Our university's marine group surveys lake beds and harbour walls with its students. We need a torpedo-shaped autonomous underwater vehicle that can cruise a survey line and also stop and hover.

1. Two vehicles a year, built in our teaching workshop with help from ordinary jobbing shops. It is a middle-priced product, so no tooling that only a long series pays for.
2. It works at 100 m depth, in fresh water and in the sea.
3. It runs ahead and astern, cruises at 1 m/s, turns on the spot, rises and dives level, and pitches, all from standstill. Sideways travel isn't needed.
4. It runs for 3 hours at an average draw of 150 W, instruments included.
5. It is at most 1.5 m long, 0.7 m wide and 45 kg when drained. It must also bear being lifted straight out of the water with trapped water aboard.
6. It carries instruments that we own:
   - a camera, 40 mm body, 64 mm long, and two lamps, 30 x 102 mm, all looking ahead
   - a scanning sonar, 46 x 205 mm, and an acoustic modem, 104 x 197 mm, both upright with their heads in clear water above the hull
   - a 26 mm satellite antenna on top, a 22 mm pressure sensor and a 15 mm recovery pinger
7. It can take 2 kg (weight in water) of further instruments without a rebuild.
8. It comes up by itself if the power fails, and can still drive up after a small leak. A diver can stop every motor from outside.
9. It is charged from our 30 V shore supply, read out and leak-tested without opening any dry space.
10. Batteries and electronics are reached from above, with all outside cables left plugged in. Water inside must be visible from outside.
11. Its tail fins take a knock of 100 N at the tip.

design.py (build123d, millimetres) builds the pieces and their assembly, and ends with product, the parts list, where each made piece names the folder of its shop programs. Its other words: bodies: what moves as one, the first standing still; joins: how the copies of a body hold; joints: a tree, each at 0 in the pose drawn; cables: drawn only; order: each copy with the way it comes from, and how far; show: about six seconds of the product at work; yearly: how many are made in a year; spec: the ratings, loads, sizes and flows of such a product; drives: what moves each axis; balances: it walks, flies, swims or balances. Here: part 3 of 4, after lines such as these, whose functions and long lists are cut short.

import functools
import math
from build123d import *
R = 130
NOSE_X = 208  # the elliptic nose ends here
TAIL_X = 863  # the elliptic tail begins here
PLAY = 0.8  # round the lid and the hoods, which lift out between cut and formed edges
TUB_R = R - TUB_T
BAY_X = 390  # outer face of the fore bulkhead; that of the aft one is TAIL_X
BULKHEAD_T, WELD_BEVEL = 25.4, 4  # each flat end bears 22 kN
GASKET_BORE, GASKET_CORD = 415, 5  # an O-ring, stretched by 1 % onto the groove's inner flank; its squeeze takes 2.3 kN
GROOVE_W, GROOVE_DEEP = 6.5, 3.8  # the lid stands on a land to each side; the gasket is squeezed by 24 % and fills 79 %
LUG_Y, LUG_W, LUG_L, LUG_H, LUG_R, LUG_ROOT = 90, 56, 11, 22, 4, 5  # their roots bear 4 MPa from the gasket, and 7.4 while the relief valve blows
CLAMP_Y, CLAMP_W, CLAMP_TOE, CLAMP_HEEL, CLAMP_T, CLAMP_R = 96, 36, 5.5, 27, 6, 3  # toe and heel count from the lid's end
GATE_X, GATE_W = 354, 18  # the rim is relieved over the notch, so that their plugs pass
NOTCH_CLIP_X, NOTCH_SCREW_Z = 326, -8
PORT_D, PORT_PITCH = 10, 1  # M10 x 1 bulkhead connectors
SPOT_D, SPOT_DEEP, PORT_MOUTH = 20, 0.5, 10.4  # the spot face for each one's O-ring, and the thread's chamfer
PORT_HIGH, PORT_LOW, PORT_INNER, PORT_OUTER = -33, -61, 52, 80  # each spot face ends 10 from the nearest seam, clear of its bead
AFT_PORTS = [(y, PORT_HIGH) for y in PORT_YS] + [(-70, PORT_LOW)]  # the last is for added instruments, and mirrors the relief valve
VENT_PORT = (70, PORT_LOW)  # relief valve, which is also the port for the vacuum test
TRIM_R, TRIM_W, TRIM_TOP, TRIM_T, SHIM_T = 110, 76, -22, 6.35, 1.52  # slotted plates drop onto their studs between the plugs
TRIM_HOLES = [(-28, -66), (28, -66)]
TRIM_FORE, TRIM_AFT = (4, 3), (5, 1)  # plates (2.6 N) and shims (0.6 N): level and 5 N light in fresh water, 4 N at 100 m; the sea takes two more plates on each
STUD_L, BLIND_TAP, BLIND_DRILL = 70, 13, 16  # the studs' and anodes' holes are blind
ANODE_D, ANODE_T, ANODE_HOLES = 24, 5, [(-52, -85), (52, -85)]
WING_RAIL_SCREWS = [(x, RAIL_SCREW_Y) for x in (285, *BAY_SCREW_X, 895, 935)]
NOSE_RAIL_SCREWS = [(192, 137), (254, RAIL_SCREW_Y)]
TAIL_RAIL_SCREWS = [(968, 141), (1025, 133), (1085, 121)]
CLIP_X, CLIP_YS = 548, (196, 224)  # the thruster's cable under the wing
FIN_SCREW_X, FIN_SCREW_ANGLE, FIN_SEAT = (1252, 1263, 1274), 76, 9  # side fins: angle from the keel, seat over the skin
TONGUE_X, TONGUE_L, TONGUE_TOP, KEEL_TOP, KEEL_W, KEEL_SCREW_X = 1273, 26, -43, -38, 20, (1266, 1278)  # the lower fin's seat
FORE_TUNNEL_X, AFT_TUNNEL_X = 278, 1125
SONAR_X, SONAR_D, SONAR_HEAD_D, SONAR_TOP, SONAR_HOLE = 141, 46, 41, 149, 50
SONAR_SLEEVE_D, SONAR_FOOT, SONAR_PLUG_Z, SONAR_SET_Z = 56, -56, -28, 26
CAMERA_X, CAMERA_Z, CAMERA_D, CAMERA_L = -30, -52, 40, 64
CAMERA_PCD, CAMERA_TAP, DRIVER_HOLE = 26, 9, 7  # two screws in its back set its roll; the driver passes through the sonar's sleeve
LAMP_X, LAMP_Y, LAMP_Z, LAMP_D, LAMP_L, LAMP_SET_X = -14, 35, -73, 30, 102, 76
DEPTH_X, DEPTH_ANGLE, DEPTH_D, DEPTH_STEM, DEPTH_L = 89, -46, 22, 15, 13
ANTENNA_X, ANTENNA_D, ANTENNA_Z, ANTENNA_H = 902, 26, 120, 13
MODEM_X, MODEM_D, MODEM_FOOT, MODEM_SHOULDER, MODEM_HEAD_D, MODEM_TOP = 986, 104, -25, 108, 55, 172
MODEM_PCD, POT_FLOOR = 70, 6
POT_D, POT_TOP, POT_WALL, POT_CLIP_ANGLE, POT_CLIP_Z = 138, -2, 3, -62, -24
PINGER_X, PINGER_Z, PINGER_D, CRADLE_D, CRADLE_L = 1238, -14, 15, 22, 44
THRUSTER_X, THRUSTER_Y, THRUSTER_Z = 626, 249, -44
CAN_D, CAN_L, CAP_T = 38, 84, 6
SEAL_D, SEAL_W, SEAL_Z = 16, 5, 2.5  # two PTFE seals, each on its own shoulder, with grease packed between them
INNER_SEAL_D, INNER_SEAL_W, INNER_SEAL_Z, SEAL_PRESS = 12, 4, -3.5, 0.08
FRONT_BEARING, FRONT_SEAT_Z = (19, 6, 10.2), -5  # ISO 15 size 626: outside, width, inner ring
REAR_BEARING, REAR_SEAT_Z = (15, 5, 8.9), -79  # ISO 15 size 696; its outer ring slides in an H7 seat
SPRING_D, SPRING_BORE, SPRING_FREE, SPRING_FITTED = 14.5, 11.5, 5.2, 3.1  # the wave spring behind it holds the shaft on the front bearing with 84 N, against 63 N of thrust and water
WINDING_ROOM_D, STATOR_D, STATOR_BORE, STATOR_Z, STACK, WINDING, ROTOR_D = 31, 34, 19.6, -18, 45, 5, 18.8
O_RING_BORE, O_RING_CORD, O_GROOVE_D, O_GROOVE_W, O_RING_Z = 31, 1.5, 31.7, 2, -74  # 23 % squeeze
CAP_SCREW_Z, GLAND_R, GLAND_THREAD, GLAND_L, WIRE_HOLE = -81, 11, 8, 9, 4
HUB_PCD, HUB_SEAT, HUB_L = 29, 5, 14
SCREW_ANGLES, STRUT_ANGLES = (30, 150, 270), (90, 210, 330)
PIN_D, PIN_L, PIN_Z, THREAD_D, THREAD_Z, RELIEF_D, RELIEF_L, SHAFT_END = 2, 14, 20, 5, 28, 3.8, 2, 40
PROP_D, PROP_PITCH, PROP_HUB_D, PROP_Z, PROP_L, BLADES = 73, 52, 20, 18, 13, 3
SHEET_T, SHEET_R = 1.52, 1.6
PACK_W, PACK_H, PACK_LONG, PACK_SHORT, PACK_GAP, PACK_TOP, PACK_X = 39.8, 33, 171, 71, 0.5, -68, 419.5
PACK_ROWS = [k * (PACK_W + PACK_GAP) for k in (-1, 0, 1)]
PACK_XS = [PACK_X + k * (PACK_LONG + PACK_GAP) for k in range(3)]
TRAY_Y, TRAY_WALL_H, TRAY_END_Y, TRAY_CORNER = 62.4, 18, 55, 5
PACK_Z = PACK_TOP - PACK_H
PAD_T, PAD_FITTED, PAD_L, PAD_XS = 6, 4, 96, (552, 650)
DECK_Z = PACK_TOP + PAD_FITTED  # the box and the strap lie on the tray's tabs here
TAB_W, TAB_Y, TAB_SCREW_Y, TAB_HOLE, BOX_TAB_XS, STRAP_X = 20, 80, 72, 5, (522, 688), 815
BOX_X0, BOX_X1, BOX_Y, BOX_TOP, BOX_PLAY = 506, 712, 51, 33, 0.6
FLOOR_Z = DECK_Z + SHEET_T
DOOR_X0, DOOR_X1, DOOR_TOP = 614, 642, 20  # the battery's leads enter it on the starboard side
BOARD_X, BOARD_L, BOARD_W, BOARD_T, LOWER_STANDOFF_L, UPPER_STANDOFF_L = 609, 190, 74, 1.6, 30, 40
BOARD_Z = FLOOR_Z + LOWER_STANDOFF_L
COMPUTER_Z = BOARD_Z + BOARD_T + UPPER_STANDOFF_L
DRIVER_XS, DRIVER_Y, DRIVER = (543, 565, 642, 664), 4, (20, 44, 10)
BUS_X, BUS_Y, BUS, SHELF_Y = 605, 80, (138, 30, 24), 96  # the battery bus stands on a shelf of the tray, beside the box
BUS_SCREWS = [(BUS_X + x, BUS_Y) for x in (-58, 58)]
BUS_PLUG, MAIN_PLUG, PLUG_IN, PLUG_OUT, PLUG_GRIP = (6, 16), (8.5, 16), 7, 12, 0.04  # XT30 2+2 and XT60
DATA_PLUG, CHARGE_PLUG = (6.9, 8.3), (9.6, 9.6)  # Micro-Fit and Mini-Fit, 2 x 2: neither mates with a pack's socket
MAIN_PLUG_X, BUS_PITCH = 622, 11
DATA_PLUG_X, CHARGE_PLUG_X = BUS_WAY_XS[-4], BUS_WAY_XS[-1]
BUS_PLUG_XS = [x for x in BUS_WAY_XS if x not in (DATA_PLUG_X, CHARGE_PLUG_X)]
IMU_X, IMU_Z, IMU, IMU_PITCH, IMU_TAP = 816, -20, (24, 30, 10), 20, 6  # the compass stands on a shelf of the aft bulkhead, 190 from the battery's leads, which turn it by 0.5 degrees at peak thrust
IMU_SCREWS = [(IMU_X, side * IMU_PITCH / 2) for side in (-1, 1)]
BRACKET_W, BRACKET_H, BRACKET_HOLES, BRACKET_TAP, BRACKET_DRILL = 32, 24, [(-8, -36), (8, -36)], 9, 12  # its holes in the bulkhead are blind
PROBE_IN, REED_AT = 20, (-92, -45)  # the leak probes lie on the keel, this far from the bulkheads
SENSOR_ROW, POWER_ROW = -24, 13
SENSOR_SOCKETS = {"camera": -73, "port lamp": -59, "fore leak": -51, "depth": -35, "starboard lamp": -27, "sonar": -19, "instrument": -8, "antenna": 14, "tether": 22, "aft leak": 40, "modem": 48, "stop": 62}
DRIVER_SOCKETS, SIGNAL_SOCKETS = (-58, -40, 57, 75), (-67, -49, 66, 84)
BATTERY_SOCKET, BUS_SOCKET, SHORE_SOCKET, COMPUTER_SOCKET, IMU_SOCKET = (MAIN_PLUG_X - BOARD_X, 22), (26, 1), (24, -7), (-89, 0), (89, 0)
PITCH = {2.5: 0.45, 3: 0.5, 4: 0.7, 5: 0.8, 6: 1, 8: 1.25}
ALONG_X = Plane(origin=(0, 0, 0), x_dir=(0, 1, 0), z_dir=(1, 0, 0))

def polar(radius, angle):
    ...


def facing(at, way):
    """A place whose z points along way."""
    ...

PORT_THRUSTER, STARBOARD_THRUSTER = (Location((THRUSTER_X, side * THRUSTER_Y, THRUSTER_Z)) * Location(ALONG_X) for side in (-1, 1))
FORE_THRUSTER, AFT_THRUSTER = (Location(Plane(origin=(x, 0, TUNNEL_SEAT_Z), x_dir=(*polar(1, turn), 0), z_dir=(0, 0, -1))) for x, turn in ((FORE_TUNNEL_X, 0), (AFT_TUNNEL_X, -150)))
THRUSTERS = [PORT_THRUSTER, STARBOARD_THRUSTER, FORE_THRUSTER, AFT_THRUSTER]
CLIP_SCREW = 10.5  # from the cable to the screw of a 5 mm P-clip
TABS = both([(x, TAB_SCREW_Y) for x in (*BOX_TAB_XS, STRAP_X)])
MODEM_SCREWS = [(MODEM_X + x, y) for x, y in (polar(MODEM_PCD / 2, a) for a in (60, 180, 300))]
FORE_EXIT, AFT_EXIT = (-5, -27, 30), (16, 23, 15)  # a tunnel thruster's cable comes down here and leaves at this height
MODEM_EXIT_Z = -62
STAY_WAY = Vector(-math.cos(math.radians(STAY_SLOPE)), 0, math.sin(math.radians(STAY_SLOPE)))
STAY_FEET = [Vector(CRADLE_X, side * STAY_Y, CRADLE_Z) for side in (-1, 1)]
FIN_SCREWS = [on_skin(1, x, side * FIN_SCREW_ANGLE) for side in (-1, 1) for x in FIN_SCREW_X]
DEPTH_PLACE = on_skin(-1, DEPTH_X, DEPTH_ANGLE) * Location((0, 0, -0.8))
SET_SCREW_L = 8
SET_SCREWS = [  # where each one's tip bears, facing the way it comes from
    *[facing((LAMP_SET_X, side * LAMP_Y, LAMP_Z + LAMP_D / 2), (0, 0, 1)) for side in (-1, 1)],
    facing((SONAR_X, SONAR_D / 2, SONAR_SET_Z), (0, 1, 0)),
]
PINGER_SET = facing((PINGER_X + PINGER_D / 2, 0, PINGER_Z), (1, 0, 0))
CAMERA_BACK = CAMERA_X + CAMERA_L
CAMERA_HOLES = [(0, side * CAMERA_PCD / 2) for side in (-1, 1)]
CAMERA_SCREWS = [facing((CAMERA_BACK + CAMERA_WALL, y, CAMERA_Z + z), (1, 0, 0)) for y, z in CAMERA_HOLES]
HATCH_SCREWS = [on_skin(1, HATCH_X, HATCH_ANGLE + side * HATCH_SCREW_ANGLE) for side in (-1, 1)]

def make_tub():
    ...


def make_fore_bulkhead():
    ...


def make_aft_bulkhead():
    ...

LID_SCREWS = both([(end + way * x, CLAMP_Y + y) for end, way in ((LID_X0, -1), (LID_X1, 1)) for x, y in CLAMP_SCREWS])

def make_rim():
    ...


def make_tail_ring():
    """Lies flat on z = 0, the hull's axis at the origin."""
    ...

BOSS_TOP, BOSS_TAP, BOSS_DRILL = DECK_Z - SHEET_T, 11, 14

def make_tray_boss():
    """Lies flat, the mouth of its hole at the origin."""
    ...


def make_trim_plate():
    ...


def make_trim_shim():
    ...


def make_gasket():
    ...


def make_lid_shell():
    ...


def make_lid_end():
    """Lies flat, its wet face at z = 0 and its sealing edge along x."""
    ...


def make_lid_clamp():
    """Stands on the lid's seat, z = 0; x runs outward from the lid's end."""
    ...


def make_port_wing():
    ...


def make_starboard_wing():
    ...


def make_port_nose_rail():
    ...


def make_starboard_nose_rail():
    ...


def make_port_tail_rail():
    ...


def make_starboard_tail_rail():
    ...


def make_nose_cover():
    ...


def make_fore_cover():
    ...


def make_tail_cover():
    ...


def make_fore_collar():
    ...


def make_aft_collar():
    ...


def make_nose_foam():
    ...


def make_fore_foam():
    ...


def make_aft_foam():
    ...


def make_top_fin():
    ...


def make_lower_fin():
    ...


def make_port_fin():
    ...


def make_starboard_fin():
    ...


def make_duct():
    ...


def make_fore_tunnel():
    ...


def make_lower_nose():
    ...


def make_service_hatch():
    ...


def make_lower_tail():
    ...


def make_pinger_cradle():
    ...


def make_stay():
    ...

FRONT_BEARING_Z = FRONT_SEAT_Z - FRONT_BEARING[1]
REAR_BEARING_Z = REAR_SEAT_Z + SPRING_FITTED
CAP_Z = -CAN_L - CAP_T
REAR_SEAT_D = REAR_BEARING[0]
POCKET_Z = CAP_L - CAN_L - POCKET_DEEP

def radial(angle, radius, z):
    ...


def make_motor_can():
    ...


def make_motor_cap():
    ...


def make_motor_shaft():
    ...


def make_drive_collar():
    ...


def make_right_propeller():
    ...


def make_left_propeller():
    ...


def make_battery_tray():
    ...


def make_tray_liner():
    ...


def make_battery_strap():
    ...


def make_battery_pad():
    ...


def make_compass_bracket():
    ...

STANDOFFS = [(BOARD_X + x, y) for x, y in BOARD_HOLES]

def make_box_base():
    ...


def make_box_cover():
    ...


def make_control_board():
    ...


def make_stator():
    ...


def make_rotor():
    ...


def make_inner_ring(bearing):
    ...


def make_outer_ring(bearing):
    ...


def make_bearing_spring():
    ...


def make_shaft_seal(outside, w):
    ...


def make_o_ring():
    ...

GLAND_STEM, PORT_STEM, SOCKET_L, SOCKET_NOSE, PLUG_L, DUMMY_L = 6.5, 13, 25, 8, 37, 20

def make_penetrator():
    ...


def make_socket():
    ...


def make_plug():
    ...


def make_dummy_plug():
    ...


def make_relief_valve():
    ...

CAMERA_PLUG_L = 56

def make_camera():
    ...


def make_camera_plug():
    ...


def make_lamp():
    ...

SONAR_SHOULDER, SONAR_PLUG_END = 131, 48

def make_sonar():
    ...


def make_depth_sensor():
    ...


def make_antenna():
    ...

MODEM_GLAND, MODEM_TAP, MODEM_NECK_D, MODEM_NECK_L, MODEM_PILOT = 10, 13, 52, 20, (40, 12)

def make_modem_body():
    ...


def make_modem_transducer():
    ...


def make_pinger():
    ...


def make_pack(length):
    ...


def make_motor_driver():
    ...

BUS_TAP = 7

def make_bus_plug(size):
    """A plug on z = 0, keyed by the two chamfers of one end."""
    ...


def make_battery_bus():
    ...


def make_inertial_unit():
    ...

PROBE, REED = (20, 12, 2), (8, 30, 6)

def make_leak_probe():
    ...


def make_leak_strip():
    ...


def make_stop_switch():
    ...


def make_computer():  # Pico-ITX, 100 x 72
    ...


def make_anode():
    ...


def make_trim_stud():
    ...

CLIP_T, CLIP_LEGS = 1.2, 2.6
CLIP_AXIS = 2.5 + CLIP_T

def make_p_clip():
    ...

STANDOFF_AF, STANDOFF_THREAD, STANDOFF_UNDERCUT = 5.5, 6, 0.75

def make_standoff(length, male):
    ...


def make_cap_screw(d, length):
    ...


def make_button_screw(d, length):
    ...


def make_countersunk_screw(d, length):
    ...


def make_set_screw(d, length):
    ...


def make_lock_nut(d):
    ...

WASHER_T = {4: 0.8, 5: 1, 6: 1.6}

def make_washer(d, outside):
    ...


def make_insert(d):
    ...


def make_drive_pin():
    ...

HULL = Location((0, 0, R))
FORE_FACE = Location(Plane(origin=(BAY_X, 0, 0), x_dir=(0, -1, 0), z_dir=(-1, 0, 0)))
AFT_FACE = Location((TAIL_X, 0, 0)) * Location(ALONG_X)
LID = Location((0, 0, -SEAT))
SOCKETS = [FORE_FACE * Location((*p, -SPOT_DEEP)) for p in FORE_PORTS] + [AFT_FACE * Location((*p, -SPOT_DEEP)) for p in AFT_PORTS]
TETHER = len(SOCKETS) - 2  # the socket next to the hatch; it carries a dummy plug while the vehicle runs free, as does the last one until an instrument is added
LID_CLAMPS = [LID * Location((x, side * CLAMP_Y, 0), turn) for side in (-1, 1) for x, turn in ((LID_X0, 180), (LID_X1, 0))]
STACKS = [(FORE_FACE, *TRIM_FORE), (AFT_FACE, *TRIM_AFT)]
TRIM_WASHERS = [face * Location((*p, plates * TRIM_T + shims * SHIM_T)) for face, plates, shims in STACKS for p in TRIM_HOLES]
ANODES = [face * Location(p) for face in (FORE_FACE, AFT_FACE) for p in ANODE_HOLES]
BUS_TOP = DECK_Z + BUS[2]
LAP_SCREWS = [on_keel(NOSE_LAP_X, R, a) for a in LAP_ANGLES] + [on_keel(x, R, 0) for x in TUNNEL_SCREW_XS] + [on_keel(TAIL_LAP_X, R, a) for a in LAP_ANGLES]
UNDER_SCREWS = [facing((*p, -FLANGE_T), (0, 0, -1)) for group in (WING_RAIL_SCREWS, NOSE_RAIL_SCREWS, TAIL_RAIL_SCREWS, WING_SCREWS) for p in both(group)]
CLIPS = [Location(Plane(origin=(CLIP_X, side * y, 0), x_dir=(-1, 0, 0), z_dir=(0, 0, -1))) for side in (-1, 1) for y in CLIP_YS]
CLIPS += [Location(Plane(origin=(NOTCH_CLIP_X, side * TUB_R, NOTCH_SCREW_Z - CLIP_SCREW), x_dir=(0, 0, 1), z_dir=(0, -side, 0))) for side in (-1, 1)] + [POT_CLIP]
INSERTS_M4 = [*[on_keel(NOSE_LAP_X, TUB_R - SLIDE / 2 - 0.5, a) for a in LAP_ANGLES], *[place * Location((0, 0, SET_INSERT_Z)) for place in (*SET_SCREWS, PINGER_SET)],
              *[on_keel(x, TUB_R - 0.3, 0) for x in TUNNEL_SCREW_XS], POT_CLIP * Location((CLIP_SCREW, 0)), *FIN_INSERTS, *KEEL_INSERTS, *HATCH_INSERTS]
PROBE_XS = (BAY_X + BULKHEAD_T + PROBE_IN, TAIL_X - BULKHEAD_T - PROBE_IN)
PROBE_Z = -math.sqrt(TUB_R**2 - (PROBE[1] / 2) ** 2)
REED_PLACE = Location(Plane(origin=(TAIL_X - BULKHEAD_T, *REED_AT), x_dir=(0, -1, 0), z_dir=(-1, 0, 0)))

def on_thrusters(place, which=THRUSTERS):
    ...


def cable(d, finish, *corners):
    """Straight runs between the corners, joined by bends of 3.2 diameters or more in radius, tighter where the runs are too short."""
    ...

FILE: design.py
def wet_cables():
    grey = "#c9c9c9 rubber"
    fore, aft = BAY_X + SPOT_DEEP - SOCKET_L - PLUG_L, TAIL_X - SPOT_DEEP + SOCKET_L + PLUG_L
    outer, inner = PORT_OUTER, PORT_INNER
    gland = lambda thruster: (thruster * Location((0, -GLAND_R, CAP_Z - GLAND_L))).position
    round_tunnel = lambda side, z: [(FORE_TUNNEL_X + 12, side * 62, z), (fore - 10, side * inner, z), (fore, side * inner, z)]
    cables = []
    for side, thruster in ((-1, PORT_THRUSTER), (1, STARBOARD_THRUSTER)):
        start, under, along = gland(thruster), -CLIP_AXIS, NOTCH_SCREW_Z - CLIP_SCREW
        run = [(start.X - 15.5, THRUSTER_Y, start.Z), (start.X - 15.5, THRUSTER_Y, under), (CLIP_X, THRUSTER_Y, under), (CLIP_X, 182, under), (CLIP_X, 158, along), (CLIP_X, R + 2.5, along),
               (GATE_X + 17, R + 2.5, along), (NOTCH_CLIP_X + 15, TUB_R - CLIP_AXIS, along), (fore - 30, TUB_R - CLIP_AXIS, along), (fore - 30, outer, PORT_LOW), (fore, outer, PORT_LOW)]
        cables.append(cable(5, grey, start, *[(x, side * y, z) for x, y, z in run]))
        cables.append(cable(5, grey, (LAMP_X + LAMP_L, side * LAMP_Y, LAMP_Z), (SONAR_X + 30, side * LAMP_Y, LAMP_Z), (FORE_TUNNEL_X - 45, side * 62, PORT_LOW), *round_tunnel(side, PORT_LOW)))
    for thruster in THRUSTERS:  # the three phases reach the cap's pocket in one sleeve, and run round it to the winding; their spare length lets the cap come off
        sleeve = (0, -GLAND_R, POCKET_Z + 2)
        cables.append(cable(3.5, "black rubber", gland(thruster), (thruster * Location(sleeve)).position))
        for phase, (radius, z) in enumerate(((GLAND_R - 0.8, POCKET_Z + 5), (GLAND_R + 0.8, POCKET_Z + 4), (GLAND_R + 2.2, POCKET_Z + 5.5))):
            ring = [(*polar(radius, 30 * k - 90), z) for k in range(1, 7 + phase)]
            run = [sleeve, *ring, (*ring[-1][:2], STATOR_Z - STACK - WINDING)]
            cables.append(cable(1.4, "black rubber", *[(thruster * Location(p)).position for p in run]))
    start, (x, y, z) = gland(FORE_THRUSTER), FORE_EXIT
    x += FORE_TUNNEL_X
    cables.append(cable(5, grey, start, (start.X, start.Y, 90), (x, y, 90), (x, y, z), (x, -62, z), (x, -62, PORT_HIGH), *round_tunnel(-1, PORT_HIGH)))
    tail = CAMERA_BACK + CAMERA_PLUG_L
    cables.append(cable(6, grey, (tail, 0, CAMERA_Z), (tail + 10, 0, CAMERA_Z), (tail + 45, -50, CAMERA_Z), (NOSE_X, -76, CAMERA_Z + 8), (FORE_TUNNEL_X - 15, -outer, PORT_HIGH), (fore, -outer, PORT_HIGH)))
    tail = SONAR_X + SONAR_PLUG_END
    cables.append(cable(6, grey, (tail, 0, SONAR_PLUG_Z), (tail + 16, 0, SONAR_PLUG_Z), (FORE_TUNNEL_X - 42, outer, PORT_HIGH), (fore, outer, PORT_HIGH)))
    start, corner = ((DEPTH_PLACE * Location((0, 0, -DEPTH_L - out))).position for out in (0, 14))
    cables.append(cable(4, grey, start, corner, (SONAR_X + 48, -46, -62), (SONAR_X + 48, 30, -62), (FORE_TUNNEL_X - 45, 62, PORT_HIGH), *round_tunnel(1, PORT_HIGH)))
    start, (x, y, z) = gland(AFT_THRUSTER), AFT_EXIT
    x += AFT_TUNNEL_X
    pot = lambda angle, height, radius=POT_D / 2 + 0.5 + CLIP_AXIS: Vector(MODEM_X, 0, height) + Vector(polar(radius / math.cos(math.radians(10)), angle))
    round_pot = lambda side: [pot(side * 92, POT_CLIP_Z), pot(side * 112, PORT_HIGH + 4), (aft + 6, side * inner, PORT_HIGH), (aft, side * inner, PORT_HIGH)]
    cables.append(cable(5, grey, start, (start.X, start.Y, 102), (x, y, 102), (x, y, z), (MODEM_X + 76, y, z), pot(-12, -4), pot(-32, -18),
                        *[pot(POT_CLIP_ANGLE + turn, POT_CLIP_Z) for turn in (10, -10)], *round_pot(-1)))
    y = AFT_PORTS[0][0]
    cables.append(cable(6, grey, (MODEM_X, 0, MODEM_FOOT - MODEM_GLAND), (MODEM_X, 0, MODEM_EXIT_Z), (MODEM_X, y - 8, MODEM_EXIT_Z), (aft + 16, y, PORT_HIGH), (aft, y, PORT_HIGH)))
    slack = [(ANTENNA_X + 10, 70, 26), (MODEM_X + 134, 70, 26), (MODEM_X + 134, 96, 0)]  # lets the tail hood lie beside the hull while plugged in
    cables.append(cable(4, grey, (ANTENNA_X, 0, ANTENNA_Z), (ANTENNA_X, 0, 26), *slack, *round_pot(1)))
    return cables

def dry_cables():
    grey, red, black = "#8a8a8e rubber", "#c23038 rubber", "black rubber"
    top, riser, lead = BOARD_Z + BOARD_T, BOARD_W / 2 + 6, FLOOR_Z + DRIVER[2] / 2
    over = lambda x, side, row, to=None, rise=22: [(x, side * riser, top + rise), (to or x, row, top + rise), (to or x, row, top)]
    fore_wall, aft_wall = BAY_X + BULKHEAD_T, TAIL_X - BULKHEAD_T
    outer, inner = PORT_OUTER, PORT_INNER
    fore = {"camera": (-outer, PORT_HIGH), 0: (-outer, PORT_LOW), "port lamp": (-inner, PORT_LOW), "fore leak": None, 1: (-inner, PORT_HIGH), "depth": (inner, PORT_HIGH),
            "starboard lamp": (inner, PORT_LOW), "sonar": (outer, PORT_HIGH), 2: (outer, PORT_LOW)}
    aft = {"stop": None, 3: AFT_PORTS[1], "modem": AFT_PORTS[0], "aft leak": None, "antenna": AFT_PORTS[2], "tether": AFT_PORTS[3], "instrument": AFT_PORTS[4]}
    cables = []
    for leads, wall, way, level in ((fore, fore_wall, 1, FLOOR_Z + 9), (aft, aft_wall, -1, FLOOR_Z + 14)):
        for lane, (name, port) in enumerate(leads.items()):  # each runs along the port side in a lane of its own; numbers are motor drivers
            y, motor, stem = -66 - 4.5 * lane, isinstance(name, int), wall - way * (BULKHEAD_T - SPOT_DEEP - PORT_STEM)
            if name == "stop":
                run = [(wall - REED[2], *REED_AT), (wall - 24, *REED_AT), (wall - 60, y, level)]
            elif port is None:
                x, start = wall + way * 2.2, PROBE_XS[way < 0]  # under the tray, and up through its open corner
                run = [(start, -PROBE[1] / 2, PROBE_Z + 1), (start, -20, PROBE_Z + 4), (x, -44, PACK_Z - 6), (x, -60, PACK_Z - 1), (x, y, level)]
            elif name == "instrument":  # rises before it reaches the battery strap
                run = [(stem, *port), (wall - 9, *port), (wall - 9, y, level)]
            elif abs(port[0] - y) < 45:
                run = [(stem, *port), (wall + way * 12, *port), (wall + way * 55, y, level)]
            else:
                x = wall + way * (10 + lane) if way > 0 else wall - 4 * lane
                under_shelf = [] if way > 0 else [(x, BRACKET_W / 2, level)]
                run = [(stem, *port), (x, *port), *under_shelf, (x, y, level)]
            x = DRIVER_XS[name] if motor else BOARD_X + SENSOR_SOCKETS[name]
            end = DRIVER_Y - DRIVER[1] / 2
            run += [(x, y, level), *([(x, -46, level), (x, end - 6, lead), (x, end, lead)] if motor else [(x, -riser, level), *over(x, -1, SENSOR_ROW)])]
            cables.append(cable(4 if motor else 2 if port is None else 3, grey, *run))
    for x, power, signal in zip(DRIVER_XS, DRIVER_SOCKETS, SIGNAL_SOCKETS):
        end, aside = DRIVER_Y + DRIVER[1] / 2, math.copysign(7, signal - power)
        for at, d, finish, to, pole, rise in ((x - 1.7, 3, red, power, 2.5, 26), (x + 1.7, 3, black, power, -2.5, 30), (x + aside, 1.5, "white rubber", signal, 0, 26)):
            cables.append(cable(d, finish, (at, end, lead), (at, riser, lead), *over(at, 1, POWER_ROW + pole, BOARD_X + to, rise)))
    # From the bus's plugs: the two main leads and the data lead arch through the box's door. The main leads cross at the crown, so that the fields of the arch's two halves cancel
    plug_top, arch, slot, under = BUS_TOP + PLUG_OUT, BUS_TOP + PLUG_OUT + 16, (BOX_Y + TRAY_Y) / 2, PACK_TOP + 1.2
    *long_xs, first_short, second_short, third_short = BUS_PLUG_XS
    data, charge = DATA_PLUG_X, CHARGE_PLUG_X
    for pole, finish in ((1, red), (-1, black)):
        x, y0, y1, z = MAIN_PLUG_X + 2.6 * pole, BUS_Y + 3.6 * pole, BATTERY_SOCKET[1] + 3.6 * pole, DOOR_TOP - 12
        cables.append(cable(5, finish, (MAIN_PLUG_X, y0, plug_top), (x, y0, z), (x, y1, z), (MAIN_PLUG_X, y1, top)))
    x, y = BOARD_X + BUS_SOCKET[0], BUS_SOCKET[1]
    cables.append(cable(3, grey, (data, BUS_Y, plug_top), (data, BUS_Y, top + 30), (x, y, top + 30), (x, y, top)))
    # The packs' leads, a red and a black one each, lie on the packs before the box goes on, and rise beside it
    to_plug = lambda x, y: [(x, y, arch), (x, BUS_Y, arch), (x, BUS_Y, plug_top)]
    for pole, finish in ((-1, red), (1, black)):
        for k, to in enumerate(long_xs):
            x = PACK_XS[1] + 6 * (k - 2.5) + 1.2 * pole
            cables.append(cable(2.3, finish, (x, PACK_ROWS[k % 3], under), (x, slot + 1.2 * pole, under), *to_plug(to + 1.2 * pole, slot + 1.2 * pole)))
        for k, to in enumerate((first_short, second_short, third_short)):
            x, y, z = PACK_XS[2] + 6 + 4 * k + pole, slot + 2.6 * (k - 1), PACK_TOP + 2 + pole
            cables.append(cable(1.8, finish, (x, PACK_ROWS[k], PACK_TOP + 1), (x, y, z), (to + pole, y, z), *to_plug(to + pole, y)))
    # The charging pair runs from the tether socket to the charge plug, whose other two contacts feed the board
    y, z = aft["tether"]
    for pole, finish in ((1.6, red), (-1.6, black)):
        low = FLOOR_Z + 5 + pole
        cables.append(cable(3.2, finish, (TAIL_X - SPOT_DEEP - PORT_STEM, y, z + pole), (aft_wall - 6, y, z + pole), (aft_wall - 40, slot, low), (charge + pole, slot, low), *to_plug(charge + pole, slot)))
    x, y, z = BOARD_X + SHORE_SOCKET[0], SHORE_SOCKET[1], DOOR_TOP - 12
    cables.append(cable(3, grey, (charge, BUS_Y + 3, plug_top), (charge, BUS_Y + 3, z), (x, BOX_Y + 8, z), (x, y, z), (x, y, top)))
    x, y = BOARD_X + COMPUTER_SOCKET[0], COMPUTER_SOCKET[1]
    cables.append(cable(4, grey, (x, y, top), (x, y, COMPUTER_Z)))
    x, y = BOARD_X + IMU_SOCKET[0], IMU_SOCKET[1]
    out, lane, z = BOX_TAB_XS[1] - TAB_W / 2 - 3, -BOX_Y - 6, FLOOR_Z + 10  # the compass's lead leaves by the box's window
    cables.append(cable(2, grey, (x, y, top), (x, y, top + 28), (out, -riser, top + 28), (out, -riser, z), (out, lane, z), (IMU_X - 40, lane, z), (IMU_X - 24, 0, IMU_Z + IMU[2] / 2), (IMU_X - IMU[0] / 2, 0, IMU_Z + IMU[2] / 2)))
    return cables


if __name__ == "__main__":
    trim_plate, trim_shim, lid_end, boss, stay, duct = make_trim_plate(), make_trim_shim(), make_lid_end(), make_tray_boss(), make_stay(), make_duct()
    can, cap, shaft, stator, rotor = make_motor_can(), make_motor_cap(), make_motor_shaft(), make_stator(), make_rotor()
    front_inner, front_outer, rear_inner, rear_outer = (make(size) for size in (FRONT_BEARING, REAR_BEARING) for make in (make_inner_ring, make_outer_ring))
    seal, inner_seal = make_shaft_seal(SEAL_D, SEAL_W), make_shaft_seal(INNER_SEAL_D, INNER_SEAL_W)
    o_ring, penetrator, pin, right_propeller, left_propeller = make_o_ring(), make_penetrator(), make_drive_pin(), make_right_propeller(), make_left_propeller()
    socket, cable_plug, dummy_plug, lamp, anode, stud, clip, bus_plug = make_socket(), make_plug(), make_dummy_plug(), make_lamp(), make_anode(), make_trim_stud(), make_p_clip(), make_bus_plug(BUS_PLUG)
    long_pack, short_pack, pad, driver, probe = make_pack(PACK_LONG), make_pack(PACK_SHORT), make_battery_pad(), make_motor_driver(), make_leak_probe()
    lower_standoff, upper_standoff, insert_m4 = make_standoff(LOWER_STANDOFF_L, False), make_standoff(UPPER_STANDOFF_L, True), make_insert(4)
    rail_screw, box_screw, clip_screw, hub_screw, fin_screw, modem_screw = (make_cap_screw(*size) for size in ((4, 10), (4, 12), (4, 8), (3, 10), (4, 16), (5, 16)))
    skin_screw, cap_screw, board_screw, set_screw = make_countersunk_screw(4, 16), make_button_screw(2.5, 6), make_button_screw(3, 6), make_set_screw(4, SET_SCREW_L)
    lid_screw, anode_screw, trim_nut, propeller_nut = make_cap_screw(6, 40), make_cap_screw(6, 16), make_lock_nut(6), make_lock_nut(5)
    washer_m6, propeller_washer, clip_washer = make_washer(6, 12), make_washer(5, 15), make_washer(4, 9)
    lid_clamp, drive_collar, hatch_screw, bearing_spring = make_lid_clamp(), make_drive_collar(), make_countersunk_screw(4, 10), make_bearing_spring()
    assembly = Compound(children=[
        HULL * make_tub(),  # Tub-1
        HULL * FORE_FACE * make_fore_bulkhead(),  # Fore bulkhead-1
        HULL * AFT_FACE * make_aft_bulkhead(),  # Aft bulkhead-1
        HULL * make_rim(),  # Rim-1
        HULL * AFT_FACE * make_tail_ring(),  # Tail ring-1
        *[HULL * Location((x, y, BOSS_TOP)) * Rotation(0, 0, math.copysign(90, y)) * Rotation(90, 0, 0) * boss for x, y in TABS],  # Tray boss
        *[HULL * face * Location((*p, STUD_L - BLIND_TAP + 1)) * stud for face, *_ in STACKS for p in TRIM_HOLES],  # Trim stud
        *[HULL * face * Location((0, 0, shims * SHIM_T + k * TRIM_T)) * trim_plate for face, plates, shims in STACKS for k in range(plates)],  # Trim plate
        *[HULL * face * Location((0, 0, k * SHIM_T)) * trim_shim for face, _, shims in STACKS for k in range(shims)],  # Trim shim
        *[HULL * place * washer_m6 for place in TRIM_WASHERS],  # Trim washer
        *[HULL * place * Location((0, 0, WASHER_T[6])) * trim_nut for place in TRIM_WASHERS],  # Trim nut
        *[HULL * place * anode for place in ANODES],  # Anode
        *[HULL * place * Location((0, 0, ANODE_T)) * anode_screw for place in ANODES],  # Anode screw
        *[HULL * place * socket for place in SOCKETS],  # Bulkhead socket
        *[HULL * place * Location((0, 0, SOCKET_L)) * cable_plug for place in SOCKETS[:TETHER]],  # Cable plug
        *[HULL * place * Location((0, 0, SOCKET_L)) * dummy_plug for place in SOCKETS[TETHER:]],  # Dummy plug
        HULL * AFT_FACE * Location((*VENT_PORT, -SPOT_DEEP)) * make_relief_valve(),  # Relief valve-1
        *[HULL * Location((x, 0, PROBE_Z)) * probe for x in PROBE_XS],  # Leak probe
        HULL * make_leak_strip(),  # Leak strip-1
        HULL * REED_PLACE * make_stop_switch(),  # Stop switch-1
        HULL * make_battery_tray(),  # Battery tray-1
        HULL * make_tray_liner(),  # Tray liner-1
        *[HULL * Location((x + PACK_LONG / 2, y, PACK_Z)) * long_pack for x in PACK_XS[:2] for y in PACK_ROWS],  # Long battery pack
        *[HULL * Location((PACK_XS[2] + PACK_SHORT / 2, y, PACK_Z)) * short_pack for y in PACK_ROWS],  # Short battery pack
        *[HULL * Location((x, 0, DECK_Z - PAD_T)) * pad for x in (*PAD_XS, STRAP_X)],  # Battery pad
        HULL * Location((STRAP_X, 0, DECK_Z)) * make_battery_strap(),  # Battery strap-1
        HULL * make_box_base(),  # Box base-1
        HULL * make_box_cover(),  # Box cover-1
        *[HULL * Location((x, y, FLOOR_Z + SHEET_T * (x != STRAP_X))) * box_screw for x, y in TABS],  # Box screw
        *[HULL * Location((x, DRIVER_Y, FLOOR_Z)) * driver for x in DRIVER_XS],  # Motor driver
        HULL * Location((BUS_X, BUS_Y, DECK_Z)) * make_battery_bus(),  # Battery bus-1
        *[HULL * facing((*p, DECK_Z - SHEET_T), (0, 0, -1)) * board_screw for p in BUS_SCREWS],  # Bus screw
        *[HULL * Location((x, BUS_Y, BUS_TOP - PLUG_IN)) * bus_plug for x in BUS_PLUG_XS],  # Bus plug
        HULL * Location((MAIN_PLUG_X, BUS_Y, BUS_TOP - PLUG_IN)) * make_bus_plug(MAIN_PLUG),  # Main plug-1
        HULL * Location((DATA_PLUG_X, BUS_Y, BUS_TOP - PLUG_IN)) * make_bus_plug(DATA_PLUG),  # Data plug-1
        HULL * Location((CHARGE_PLUG_X, BUS_Y, BUS_TOP - PLUG_IN)) * make_bus_plug(CHARGE_PLUG),  # Charge plug-1
        HULL * make_compass_bracket(),  # Compass bracket-1
        *[HULL * facing((TAIL_X - BULKHEAD_T - SHEET_T, *p), (-1, 0, 0)) * clip_screw for p in BRACKET_HOLES],  # Bracket screw
        HULL * Location((IMU_X, 0, IMU_Z)) * make_inertial_unit(),  # Inertial unit-1
        *[HULL * facing((*p, IMU_Z - SHEET_T), (0, 0, -1)) * board_screw for p in IMU_SCREWS],  # Compass screw
        *[HULL * Location((*p, FLOOR_Z)) * lower_standoff for p in STANDOFFS],  # Lower standoff
        HULL * Location((BOARD_X, 0, BOARD_Z)) * make_control_board(),  # Control board-1
        *[HULL * Location((*p, BOARD_Z + BOARD_T)) * upper_standoff for p in STANDOFFS[:4]],  # Upper standoff
        HULL * Location((BOARD_X, 0, COMPUTER_Z)) * make_computer(),  # Computer-1
        *[HULL * facing((*p, DECK_Z), (0, 0, -1)) * board_screw for p in STANDOFFS],  # Board screw
        *[HULL * Location((*p, (COMPUTER_Z if k < 4 else BOARD_Z) + BOARD_T)) * board_screw for k, p in enumerate(STANDOFFS)],  # Board screw
        HULL * LID * Location((0, 0, GASKET_CORD / 2 - GROOVE_DEEP)) * make_gasket(),  # Gasket-1
        HULL * LID * make_lid_shell(),  # Lid shell-1
        *[HULL * LID * face * Location((0, 0, -PLAY)) * lid_end for face in (FORE_FACE, AFT_FACE)],  # Lid end
        *[HULL * place * lid_clamp for place in LID_CLAMPS],  # Lid clamp
        *[HULL * LID * Location((*p, LUG_H + CLAMP_T)) * washer_m6 for p in LID_SCREWS],  # Lid washer
        *[HULL * LID * Location((*p, LUG_H + CLAMP_T + WASHER_T[6])) * lid_screw for p in LID_SCREWS],  # Lid screw
        HULL * make_port_wing(),  # Port wing-1
        HULL * make_starboard_wing(),  # Starboard wing-1
        HULL * make_lower_nose(),  # Lower nose-1
        HULL * Location((CAMERA_X, 0, CAMERA_Z)) * Location(ALONG_X) * make_camera(),  # Camera-1
        *[HULL * place * box_screw for place in CAMERA_SCREWS],  # Camera screw
        HULL * facing((CAMERA_BACK, 0, CAMERA_Z), (1, 0, 0)) * make_camera_plug(),  # Camera plug-1
        *[HULL * facing((LAMP_X, side * LAMP_Y, LAMP_Z), (1, 0, 0)) * lamp for side in (-1, 1)],  # Lamp
        HULL * Location((SONAR_X, 0, 0)) * make_sonar(),  # Sonar-1
        HULL * DEPTH_PLACE * make_depth_sensor(),  # Depth sensor-1
        HULL * make_fore_tunnel(),  # Fore tunnel-1
        HULL * make_nose_cover(),  # Nose cover-1
        HULL * make_fore_cover(),  # Fore cover-1
        HULL * make_fore_collar(),  # Fore collar-1
        HULL * make_nose_foam(),  # Nose foam-1
        HULL * make_fore_foam(),  # Fore foam-1
        HULL * make_port_nose_rail(),  # Port nose rail-1
        HULL * make_starboard_nose_rail(),  # Starboard nose rail-1
        HULL * make_lower_tail(),  # Lower tail-1
        HULL * make_service_hatch(),  # Service hatch-1
        *[HULL * place * hatch_screw for place in HATCH_SCREWS],  # Hatch screw
        HULL * Location((MODEM_X, 0, 0)) * make_modem_body(),  # Modem body-1
        HULL * Location((MODEM_X, 0, 0)) * make_modem_transducer(),  # Modem transducer-1
        *[HULL * facing((*p, MODEM_FOOT - POT_FLOOR), (0, 0, -1)) * modem_screw for p in MODEM_SCREWS],  # Modem screw
        *[HULL * facing(foot, STAY_WAY) * stay for foot in STAY_FEET],  # Stay
        HULL * make_pinger_cradle(),  # Pinger cradle-1
        HULL * facing((PINGER_X, 0, PINGER_Z), (0, 1, 0)) * make_pinger(),  # Pinger-1
        HULL * make_lower_fin(),  # Lower fin-1
        HULL * make_port_fin(),  # Port fin-1
        HULL * make_starboard_fin(),  # Starboard fin-1
        *[HULL * place * Location((0, 0, FIN_SEAT)) * fin_screw for place in FIN_SCREWS],  # Fin screw
        *[HULL * Location((x, 0, KEEL_TOP)) * box_screw for x in KEEL_SCREW_X],  # Keel screw
        HULL * make_tail_cover(),  # Tail cover-1
        HULL * Rotation(90, 0, 0) * make_top_fin(),  # Top fin-1
        HULL * make_aft_collar(),  # Aft collar-1
        HULL * make_aft_foam(),  # Aft foam-1
        HULL * Location((ANTENNA_X, 0, ANTENNA_Z)) * make_antenna(),  # Antenna-1
        HULL * make_port_tail_rail(),  # Port tail rail-1
        HULL * make_starboard_tail_rail(),  # Starboard tail rail-1
        *[HULL * place * insert_m4 for place in INSERTS_M4],  # Insert M4
        *[HULL * place * Location((0, 0, SET_SCREW_L)) * set_screw for place in (*SET_SCREWS, PINGER_SET)],  # Set screw
        *[HULL * place * skin_screw for place in LAP_SCREWS],  # Skin screw
        *[HULL * place * rail_screw for place in UNDER_SCREWS],  # Rail screw
        *[HULL * place * clip for place in CLIPS],  # Cable clip
        *[HULL * place * Location((CLIP_SCREW, 0, CLIP_LEGS)) * clip_washer for place in CLIPS],  # Clip washer
        *[HULL * place * Location((CLIP_SCREW, 0, CLIP_LEGS + WASHER_T[4])) * clip_screw for place in CLIPS],  # Clip screw
        *[place * duct for place in on_thrusters(Location(), THRUSTERS[:2])],  # Duct
        *[place * can for place in on_thrusters(Location())],  # Motor can
        *[place * cap for place in on_thrusters(Location())],  # Motor cap
        *[place * stator for place in on_thrusters(Location())],  # Stator
        *[place * rotor for place in on_thrusters(Location())],  # Rotor
        *[place * shaft for place in on_thrusters(Location())],  # Motor shaft
        *[place * front_inner for place in on_thrusters(Location((0, 0, FRONT_BEARING_Z)))],  # Front bearing inner
        *[place * front_outer for place in on_thrusters(Location((0, 0, FRONT_BEARING_Z)))],  # Front bearing outer
        *[place * rear_inner for place in on_thrusters(Location((0, 0, REAR_BEARING_Z)))],  # Rear bearing inner
        *[place * rear_outer for place in on_thrusters(Location((0, 0, REAR_BEARING_Z)))],  # Rear bearing outer
        *[place * bearing_spring for place in on_thrusters(Location((0, 0, REAR_SEAT_Z)))],  # Bearing spring
        *[place * seal for place in on_thrusters(Location((0, 0, SEAL_Z)))],  # Shaft seal
        *[place * inner_seal for place in on_thrusters(Location((0, 0, INNER_SEAL_Z)))],  # Inner seal
        *[place * o_ring for place in on_thrusters(Location((0, 0, O_RING_Z)))],  # Cap O-ring
        *[place * penetrator for place in on_thrusters(facing((0, -GLAND_R, CAP_Z), (0, 0, -1)))],  # Penetrator
        *[HULL * thruster * radial(a, CAN_D / 2, CAP_SCREW_Z) * cap_screw for thruster in THRUSTERS for a in STRUT_ANGLES],  # Cap screw
        *[HULL * thruster * Location((*polar(HUB_PCD / 2, a), HUB_SEAT)) * hub_screw for thruster in THRUSTERS for a in SCREW_ANGLES],  # Hub screw
        *[place * drive_collar for place in on_thrusters(Location())],  # Drive collar
        *[place * pin for place in on_thrusters(facing((-PIN_L / 2, 0, PIN_Z), (1, 0, 0)))],  # Drive pin
        *[place * left_propeller for place in on_thrusters(Location(), THRUSTERS[0::2])],  # Left propeller
        *[place * right_propeller for place in on_thrusters(Location(), THRUSTERS[1::2])],  # Right propeller
        *[place * propeller_washer for place in on_thrusters(Location((0, 0, PROP_Z + PROP_L)))],  # Propeller washer
        *[place * propeller_nut for place in on_thrusters(Location((0, 0, PROP_Z + PROP_L + WASHER_T[5])))],  # Propeller nut
    ])


# ---- The product
def made(name, material, finish, **more):
    return {name: {"folder": name.lower().replace(" ", "_"), "material": material, "finish": finish, **more}}


def unit(name, finish, material, grams, *threads, **more):
    return {"bought": name, "finish": finish, "material": material, "grams": grams, **({"threads": list(threads)} if threads else {}), **more}


def standard(name):
    return {"bought": name, "material": "stainless steel 316", "finish": "stainless steel"}


def thread(male, d, pitch, start, end, at=(0, 0)):
    return {"male": male, "d": d, "pitch": pitch, "from": [*at, start], "to": [*at, end]}


def copies(name, first, last=None):
    return [f"{name}-{k}" for k in range(first, (last or first) + 1)]


def way_of(place, local=(0, 0, 1)):
    return [round(v, 4) for v in (place * Location(local)).position - place.position]


def put(names, way=None, travel=0, path=None):
    step = {"put": [names] if isinstance(names, str) else names}
    return {**step, "path": path} if path else {**step, "from": list(way), "travel": travel} if way else step


def each(name, first, places, travel):
    """One step for each copy, along the z of its place."""
    return [put(f"{name}-{first + k}", way_of(place), travel) for k, place in enumerate(places)]


def group(name, *steps):
    return {"group": name, "steps": list(steps)}


UP, DOWN, AHEAD, ASTERN, PORT, STARBOARD = (0, 0, 1), (0, 0, -1), (-1, 0, 0), (1, 0, 0), (0, -1, 0), (0, 1, 0)
THRUSTER_NAMES = ["port thruster", "starboard thruster", "fore tunnel thruster", "aft tunnel thruster"]
PROPELLERS = ["Left propeller-1", "Right propeller-1", "Left propeller-2", "Right propeller-2"]


def motor_steps(k):
    n, place = k + 1, THRUSTERS[k]
    front, rear = way_of(place), way_of(place, (0, 0, -1))
    return [
        group(f"rotor {n}", put(f"Motor shaft-{n}"), put(f"Rotor-{n}", rear, 65), put([f"Front bearing inner-{n}", f"Front bearing outer-{n}"], front, 55),
              put([f"Rear bearing inner-{n}", f"Rear bearing outer-{n}"], rear, 10)),
        group(f"cap {n}", put(f"Motor cap-{n}"), put(f"Cap O-ring-{n}", front, 8), put(f"Penetrator-{n}", rear, 10)),
        group(f"motor {n}", put(f"Motor can-{n}"), put(f"Stator-{n}", rear, 75), put(f"@rotor {n}", rear, 125), put(f"Bearing spring-{n}", rear, 20), put(f"@cap {n}", rear, 20),
              *each("Cap screw", 3 * k + 1, [place * radial(a, CAN_D / 2, CAP_SCREW_Z) for a in STRUT_ANGLES], 10), put(f"Inner seal-{n}", front, 46), put(f"Shaft seal-{n}", front, 42)),
    ]


def mount_steps(k):
    n, place = k + 1, THRUSTERS[k]
    front = way_of(place)
    return [put(f"@motor {n}", way_of(place, (0, 0, -1)), 140), put(copies("Hub screw", 3 * k + 1, 3 * k + 3), front, 110), put(f"Drive collar-{n}", front, 100),
            put(f"Drive pin-{n}", path=[way_of(place, (12, 0, 0)), way_of(place, (0, 0, 100))]), put(PROPELLERS[k], front, 100), put(f"Propeller washer-{n}", front, 90), put(f"Propeller nut-{n}", front, 90)]


def clip_steps(n):
    out = way_of(CLIPS[n - 1])
    return [put(f"{name}-{n}", path=[[12 * v for v in out], [0, 0, 120]]) if n > 2 * len(CLIP_YS) else put(f"{name}-{n}", out, 15) for name in ("Cable clip", "Clip washer", "Clip screw")]


def trim_steps(end):
    """Plates and shims drop onto the studs from above."""
    weights = [f"{name}-{TRIM_FORE[kind] * end + k + 1}" for kind, name in enumerate(("Trim plate", "Trim shim")) for k in range(STACKS[end][1 + kind])]
    return [put(name, UP, 120) for name in weights]


BUS_PLUGS = [*copies("Bus plug", 1, len(BUS_PLUG_XS)), "Data plug-1", "Charge plug-1", "Main plug-1"]
RAIL_COUNTS = [2 * len(screws) for screws in (WING_RAIL_SCREWS, NOSE_RAIL_SCREWS, TAIL_RAIL_SCREWS)]
STEEL, ALLOY, GREY, CLEAR_SKIN, FOAM_YELLOW, GREEN = "stainless steel 316", "aluminium 6061-T6", "#9c9c9e paint", "clear", "#dcd873 foam", "#3fbf4a paint"
MOTOR = "frameless brushless motor 34 x 45, 24 V 130 W, 0.3 N m, 6.5 A"
SEAL, SEAL_RATING = "spring-energised PTFE rotary shaft seal", "for water, 20 bar at 2 m/s"
SMART = "smart lithium polymer pack 6S 22.2 V {} Ah with protection, cell balancer, thermistor and SMBus"
MODEM = "acoustic modem 24 V 8 W, 104 mm housing"

product = {
    "name": "Hovering survey AUV",
    "yearly": 2,
    "balances": True,  # it swims; ashore it lies in a cradle
    "pieces": {
        **made("Tub", ALLOY, GREY),
        **made("Fore bulkhead", ALLOY, GREY),
        **made("Aft bulkhead", ALLOY, GREY),
        **made("Rim", ALLOY, GREY),
        **made("Tail ring", ALLOY, GREY),
        **made("Tray boss", ALLOY, GREY),
        **made("Trim plate", STEEL, "stainless steel"),
        **made("Trim shim", STEEL, "stainless steel"),
        **made("Lid shell", "acrylic", CLEAR_SKIN),
        **made("Lid end", "acrylic", CLEAR_SKIN),
        **made("Lid clamp", ALLOY, "#b4b4b4 anodised aluminium"),
        **made("Port wing", ALLOY, "#b4b4b4 anodised aluminium"),
        **made("Starboard wing", ALLOY, "#b4b4b4 anodised aluminium"),
        **made("Port nose rail", ALLOY, "#b4b4b4 anodised aluminium"),
        **made("Starboard nose rail", ALLOY, "#b4b4b4 anodised aluminium"),
        **made("Port tail rail", ALLOY, "#b4b4b4 anodised aluminium"),
        **made("Starboard tail rail", ALLOY, "#b4b4b4 anodised aluminium"),
        **made("Lower nose", "PA12", "#9c9c9e plastic"),
        **made("Lower tail", "PA12", "#9c9c9e plastic"),
        **made("Service hatch", "PA12", "#9c9c9e plastic"),
        **made("Fore tunnel", "PA12", "#9c9c9e plastic"),
        **made("Nose cover", "acrylic", CLEAR_SKIN),
        **made("Fore cover", "acrylic", CLEAR_SKIN),
        **made("Tail cover", "acrylic", CLEAR_SKIN),
        **made("Fore collar", "resin", CLEAR_SKIN),
        **made("Aft collar", "resin", CLEAR_SKIN),
        # buoyancy blocks are rigid closed-cell polyurethane foam of 290 kg/m3, a grade for 240 m of water, which doesn't give like the battery pads' sponge
        **made("Nose foam", "foam", FOAM_YELLOW),
        **made("Fore foam", "foam", FOAM_YELLOW),
        **made("Aft foam", "foam", FOAM_YELLOW),
        **made("Top fin", "acrylic", CLEAR_SKIN),

        **made("Lower fin", "PA12", "#a5a8c8 plastic"),
        **made("Port fin", "PA12", "#a8a8a8 plastic"),
        **made("Starboard fin", "PA12", "#a8a8a8 plastic"),
        **made("Pinger cradle", "PA12", "#9c9c9e plastic"),
        **made("Stay", STEEL, "stainless steel"),
        **made("Duct", "PA12", "#b0b0b0 plastic"),
        **made("Motor can", ALLOY, "#161616 anodised aluminium"),
        **made("Motor cap", ALLOY, "#b4b4b4 anodised aluminium"),
        **made("Motor shaft", STEEL, "stainless steel"),
        **made("Drive collar", STEEL, "stainless steel"),
        **made("Left propeller", "PA12", "#8c8c8e plastic"),
        **made("Right propeller", "PA12", "#8c8c8e plastic"),
        **made("Battery tray", "aluminium 5052-H32", "aluminium"),
        **made("Tray liner", "PET", CLEAR_SKIN),
        **made("Battery strap", "aluminium 5052-H32", "aluminium"),
        **made("Compass bracket", "aluminium 5052-H32", "aluminium"),
        **made("Battery pad", "foam", "black foam"),
        **made("Box base", "aluminium 5052-H32", GREEN),
        **made("Box cover", "aluminium 5052-H32", GREEN),
        **made("Control board", "FR4", "green"),
        "Stator": unit(MOTOR, "copper", "laminated silicon steel, copper", 205),
        "Rotor": unit(MOTOR, "nickel", "steel sleeve with neodymium magnets", 76),
        "Front bearing inner": {"bought": "BEARING 626"},
        "Front bearing outer": {"bought": "BEARING 626"},
        "Rear bearing inner": {"bought": "BEARING 696"},
        "Rear bearing outer": {"bought": "BEARING 696"},
        "Bearing spring": unit(f"crest-to-crest wave spring {SPRING_D} x {SPRING_BORE} for a {REAR_SEAT_D} mm bore, {SPRING_FREE} mm free, 40 N/mm, for 100 N", "bright steel", "spring steel", 0.4),
        "Shaft seal": unit(f"{SEAL} 6 x 16 x 5, {SEAL_RATING}", "black plastic", "PTFE", 1.5),
        "Inner seal": unit(f"{SEAL} 6 x 12 x 4, {SEAL_RATING}", "black plastic", "PTFE", 0.7),
        "Cap O-ring": {"bought": "ORING 31x1.5", "material": "rubber NBR"},
        "Gasket": unit(f"silicone O-ring, 50 Shore A, cord {GASKET_CORD} mm, {GASKET_BORE} mm bore when round", "#e2de7a rubber", "silicone", 30),
        "Penetrator": unit("potted cable penetrator M8 with O-ring, for 5 mm cable", "stainless steel", STEEL, 8, thread(True, GLAND_THREAD, PITCH[8], 0, -GLAND_STEM)),
        "Drive pin": standard("ISO2338 2x14"),
        "Bulkhead socket": unit("wet-mate bulkhead socket M10 x 1 with O-ring and pigtail, keyed, 4 poles, 10 A", "#d9d448 plastic", "stainless steel in chloroprene", 32,
                                thread(True, PORT_D, PORT_PITCH, 0, -PORT_STEM), thread(True, PORT_D, PORT_PITCH, SOCKET_L, SOCKET_L + SOCKET_NOSE)),
        "Cable plug": unit("wet-mate cable plug with locking sleeve, keyed, 4 poles, 10 A", "#3a9a9c plastic", "acetal", 14, thread(False, PORT_D, PORT_PITCH, 0, SOCKET_NOSE + 1)),
        "Dummy plug": unit("wet-mate dummy plug with locking sleeve", "#3a9a9c plastic", "acetal", 8, thread(False, PORT_D, PORT_PITCH, 0, SOCKET_NOSE + 1)),
        "Camera plug": unit("wet-mate in-line plug with locking sleeve, keyed, 4 poles", "#9fd8a0 plastic", "acetal", 18, thread(False, PORT_D, PORT_PITCH, 0, SOCKET_NOSE + 1)),
        "Relief valve": unit("pressure relief valve with vacuum port, M10 x 1 with O-ring, opens outward at 0.2 bar", "stainless steel", STEEL, 22, thread(True, PORT_D, PORT_PITCH, 0, -PORT_STEM)),
        "Camera": unit("underwater camera 12 V 2 W, 40 mm housing", "#dedede paint", "aluminium", 150, thread(True, PORT_D, PORT_PITCH, CAMERA_L, CAMERA_L + SOCKET_NOSE),
                       *[thread(False, 4, PITCH[4], CAMERA_L, CAMERA_L - CAMERA_TAP, at) for at in CAMERA_HOLES]),
        "Lamp": unit("underwater LED lamp 24 V 10 W, 30 mm housing", "#8f8ff0 paint", "aluminium", 130),
        "Sonar": unit("scanning sonar 12 V 4 W, 46 mm housing", "black plastic", "acetal", 520),
        "Depth sensor": unit("flush pressure sensor 30 bar, 5 V, I2C", "black plastic", "acetal", 10),
        "Antenna": unit("potted satellite antenna and receiver, 5 V", "black plastic", "polyurethane", 14),
        # housing and transducer come assembled, as one modem; nothing moves between them
        "Modem body": unit(MODEM, "#d8343c paint", "aluminium", 1750, *[thread(False, 5, PITCH[5], MODEM_FOOT, MODEM_FOOT + MODEM_TAP, (x - MODEM_X, y)) for x, y in MODEM_SCREWS]),
        "Modem transducer": unit(MODEM, "black plastic", "piezo ceramic in polyurethane", 320),
        "Pinger": unit("self-contained recovery pinger 15 mm", "#b8b8b8 plastic", "acetal", 16),
        "Long battery pack": unit(SMART.format(4), "#c8323a plastic", "lithium polymer", 500),
        "Short battery pack": unit(SMART.format(1.6), "#c8323a plastic", "lithium polymer", 205),
        "Battery bus": unit("power management module for nine smart packs, 60 A, with way fuses, a charger of 8 A fused at 10 A, and a 3 A way from its input", "black plastic", "copper in PA6", 160,
                            *[thread(False, 3, PITCH[3], 0, BUS_TAP, (x - BUS_X, 0)) for x, _ in BUS_SCREWS]),
        "Bus plug": unit("keyed plug XT30 2+2, 15 A", "black plastic", "brass in PA6", 2.5),
        "Main plug": unit("keyed plug XT60, 60 A", "black plastic", "brass in PA6", 4),
        "Data plug": unit("keyed plug Micro-Fit 3.0, 4 poles, 5 A", "black plastic", "brass in PA6", 1),
        "Charge plug": unit("keyed plug Mini-Fit Plus, 4 poles, 13 A", "black plastic", "brass in PA6", 2),
        "Motor driver": unit("reversible sensorless brushless motor driver 26 V, current limit set to 10 A", "#2a4a9a plastic", "aluminium", 22),
        "Computer": unit("Pico-ITX single-board computer with wireless network, 12 V 8 W", "#1f6b3a plastic", "FR4, aluminium", 120),
        "Inertial unit": unit("inertial unit with compass, 5 V", "#9c9c9e anodised aluminium", "aluminium", 18, *[thread(False, 3, PITCH[3], 0, IMU_TAP, (0, y)) for _, y in IMU_SCREWS]),
        "Leak probe": unit("leak probe, 5 V", "#1f6b3a plastic", "FR4", 1),
        "Leak strip": unit("self-adhesive blotting strip 10 wide, turns red when wet", "#f0ede4 plastic", "cellulose", 0.3),
        "Stop switch": unit("latching magnetic reed switch 30 V 0.5 A", "black plastic", "PA6", 4),
        "Anode": unit("zinc disc anode 24 x 5", "zinc", "zinc", 15),
        "Cable clip": unit("nylon P-clip 5 mm, 10 wide, M4", "#d9d448 plastic", "pa6", 0.6, flexible=True),
        "Lower standoff": unit("hexagon standoff M3 x 30, 5.5 across flats, brass", "brass", "brass", 6, thread(False, 3, PITCH[3], 0, STANDOFF_THREAD), thread(False, 3, PITCH[3], LOWER_STANDOFF_L, LOWER_STANDOFF_L - STANDOFF_THREAD)),
        "Upper standoff": unit("male-female hexagon standoff M3 x 40 + 6, 5.5 across flats, brass", "brass", "brass", 9, thread(True, 3, PITCH[3], -STANDOFF_UNDERCUT, -STANDOFF_THREAD),
                               thread(False, 3, PITCH[3], UPPER_STANDOFF_L, UPPER_STANDOFF_L - STANDOFF_THREAD)),
        "Propeller washer": unit("large washer ISO7093 M5, 15 x 1, stainless A4", "stainless steel", STEEL, 1.2),
        "Insert M4": {"bought": "INSERT M4x6"},
        "Rail screw": standard("ISO4762 M4x10"),
        "Box screw": standard("ISO4762 M4x12"),
        "Clip screw": standard("ISO4762 M4x8"),
        "Hub screw": standard("ISO4762 M3x10"),
        "Fin screw": standard("ISO4762 M4x16"),
        "Keel screw": standard("ISO4762 M4x12"),
        "Modem screw": standard("ISO4762 M5x16"),
        "Skin screw": standard("ISO10642 M4x16"),
        "Cap screw": standard("ISO7380 M2.5x6"),
        "Board screw": standard("ISO7380 M3x6"),
        "Set screw": standard("ISO4026 M4x8"),
        "Bus screw": standard("ISO7380 M3x6"),
        "Compass screw": standard("ISO7380 M3x6"),
        "Bracket screw": standard("ISO4762 M4x8"),
        "Camera screw": standard("ISO4762 M4x12"),
        "Hatch screw": standard("ISO10642 M4x10"),
        "Lid screw": standard("ISO4762 M6x40"),
        "Lid washer": standard("ISO7089 M6"),
        "Anode screw": standard("ISO4762 M6x16"),
        "Trim stud": standard(f"ROD M6x{STUD_L}"),
        "Trim washer": standard("ISO7089 M6"),
        "Trim nut": standard("ISO7040 M6"),
        "Propeller nut": standard("ISO7040 M5"),
        "Clip washer": standard("ISO7089 M4"),
    },
    "bodies": {
        "hull": ["Tub-1"],
        **{name: [PROPELLERS[k], *(f"{piece}-{k + 1}" for piece in ("Motor shaft", "Rotor", "Front bearing inner", "Rear bearing inner", "Drive collar", "Drive pin", "Propeller washer", "Propeller nut"))]
           for k, name in enumerate(THRUSTER_NAMES)},
    },
    "joins": [
        # TIG welds, run from both sides and tight all round the bay
        *[[piece, "Tub-1", "weld"] for piece in ("Fore bulkhead-1", "Aft bulkhead-1", "Rim-1", *copies("Tray boss", 1, len(TABS)))],
        ["Rim-1", "Fore bulkhead-1", "weld"], ["Rim-1", "Aft bulkhead-1", "weld"], ["Tail ring-1", "Aft bulkhead-1", "weld"],
        # polymerising acrylic cement
        *[[end, "Lid shell-1", "glue"] for end in copies("Lid end", 1, 2)], ["Nose cover-1", "Fore cover-1", "glue"], ["Top fin-1", "Tail cover-1", "glue"],
        # elastic polyurethane adhesive
        *[[piece, "Nose cover-1", "glue"] for piece in ("Nose foam-1", "Port nose rail-1", "Starboard nose rail-1")],
        *[[piece, "Fore cover-1", "glue"] for piece in ("Fore foam-1", "Fore collar-1", "Port nose rail-1", "Starboard nose rail-1")],
        *[[piece, "Tail cover-1", "glue"] for piece in ("Aft foam-1", "Aft collar-1", "Port tail rail-1", "Starboard tail rail-1")],
        ["Antenna-1", "Aft foam-1", "glue"], ["Top fin-1", "Aft foam-1", "glue"], ["Depth sensor-1", "Lower nose-1", "glue"],
        *[[stay, piece, "glue"] for stay in copies("Stay", 1, 2) for piece in ("Lower tail-1", "Pinger cradle-1")],
        # double-sided tape, which peels off for a change; that under the drivers conducts heat
        *[[piece, "Box base-1", "glue"] for piece in (*copies("Motor driver", 1, 4), *copies("Battery pad", 1, 2))],
        ["Battery pad-3", "Battery strap-1", "glue"], ["Tray liner-1", "Battery tray-1", "glue"],
        ["Leak probe-1", "Tub-1", "glue"], ["Leak probe-2", "Tub-1", "glue"], ["Leak strip-1", "Tub-1", "glue"], ["Stop switch-1", "Aft bulkhead-1", "glue"],
        # plugs that hold by the grip of their contacts, and pull out by hand
        *[[plug, "Battery bus-1", "press"] for plug in BUS_PLUGS],
        # knurled inserts, melted in with a hot tip and not pressed
        *[[f"Insert M4-{k + 1}", piece, "press"] for k, piece in enumerate(["Lower nose-1"] * 6 + ["Pinger cradle-1"] + ["Fore tunnel-1"] * 2 + ["Lower tail-1"] * 7 + ["Lower fin-1"] * 2 + ["Lower tail-1"] * 2)],
        # thrusters; stator and rotor are bonded with retaining compound
        *[[f"{a}-{n}", f"{b}-{n}", how] for n in range(1, 5) for a, b, how in (
            ("Stator", "Motor can", "glue"), ("Rotor", "Motor shaft", "glue"), ("Front bearing inner", "Motor shaft", "press"),
            ("Rear bearing inner", "Motor shaft", "press"), ("Shaft seal", "Motor can", "press"), ("Inner seal", "Motor can", "press"))],
        # the screws of the lid, the hoods and the hatch are greased, as thread locker would craze the acrylic;
        # the others without a lock nut get removable thread locker, which is not listed as a join
    ],
    "joints": [{"name": name, "type": "hinge", "on": "hull", "moves": name, "at": list((HULL * place).position), "axis": way_of(place)} for name, place in zip(THRUSTER_NAMES, THRUSTERS)],
    "drives": [{"joint": name, "by": [f"Stator-{k + 1}", f"Rotor-{k + 1}"], "rated": 0.3, "peak": 0.45, "speed": 25200, "brake": False} for k, name in enumerate(THRUSTER_NAMES)],
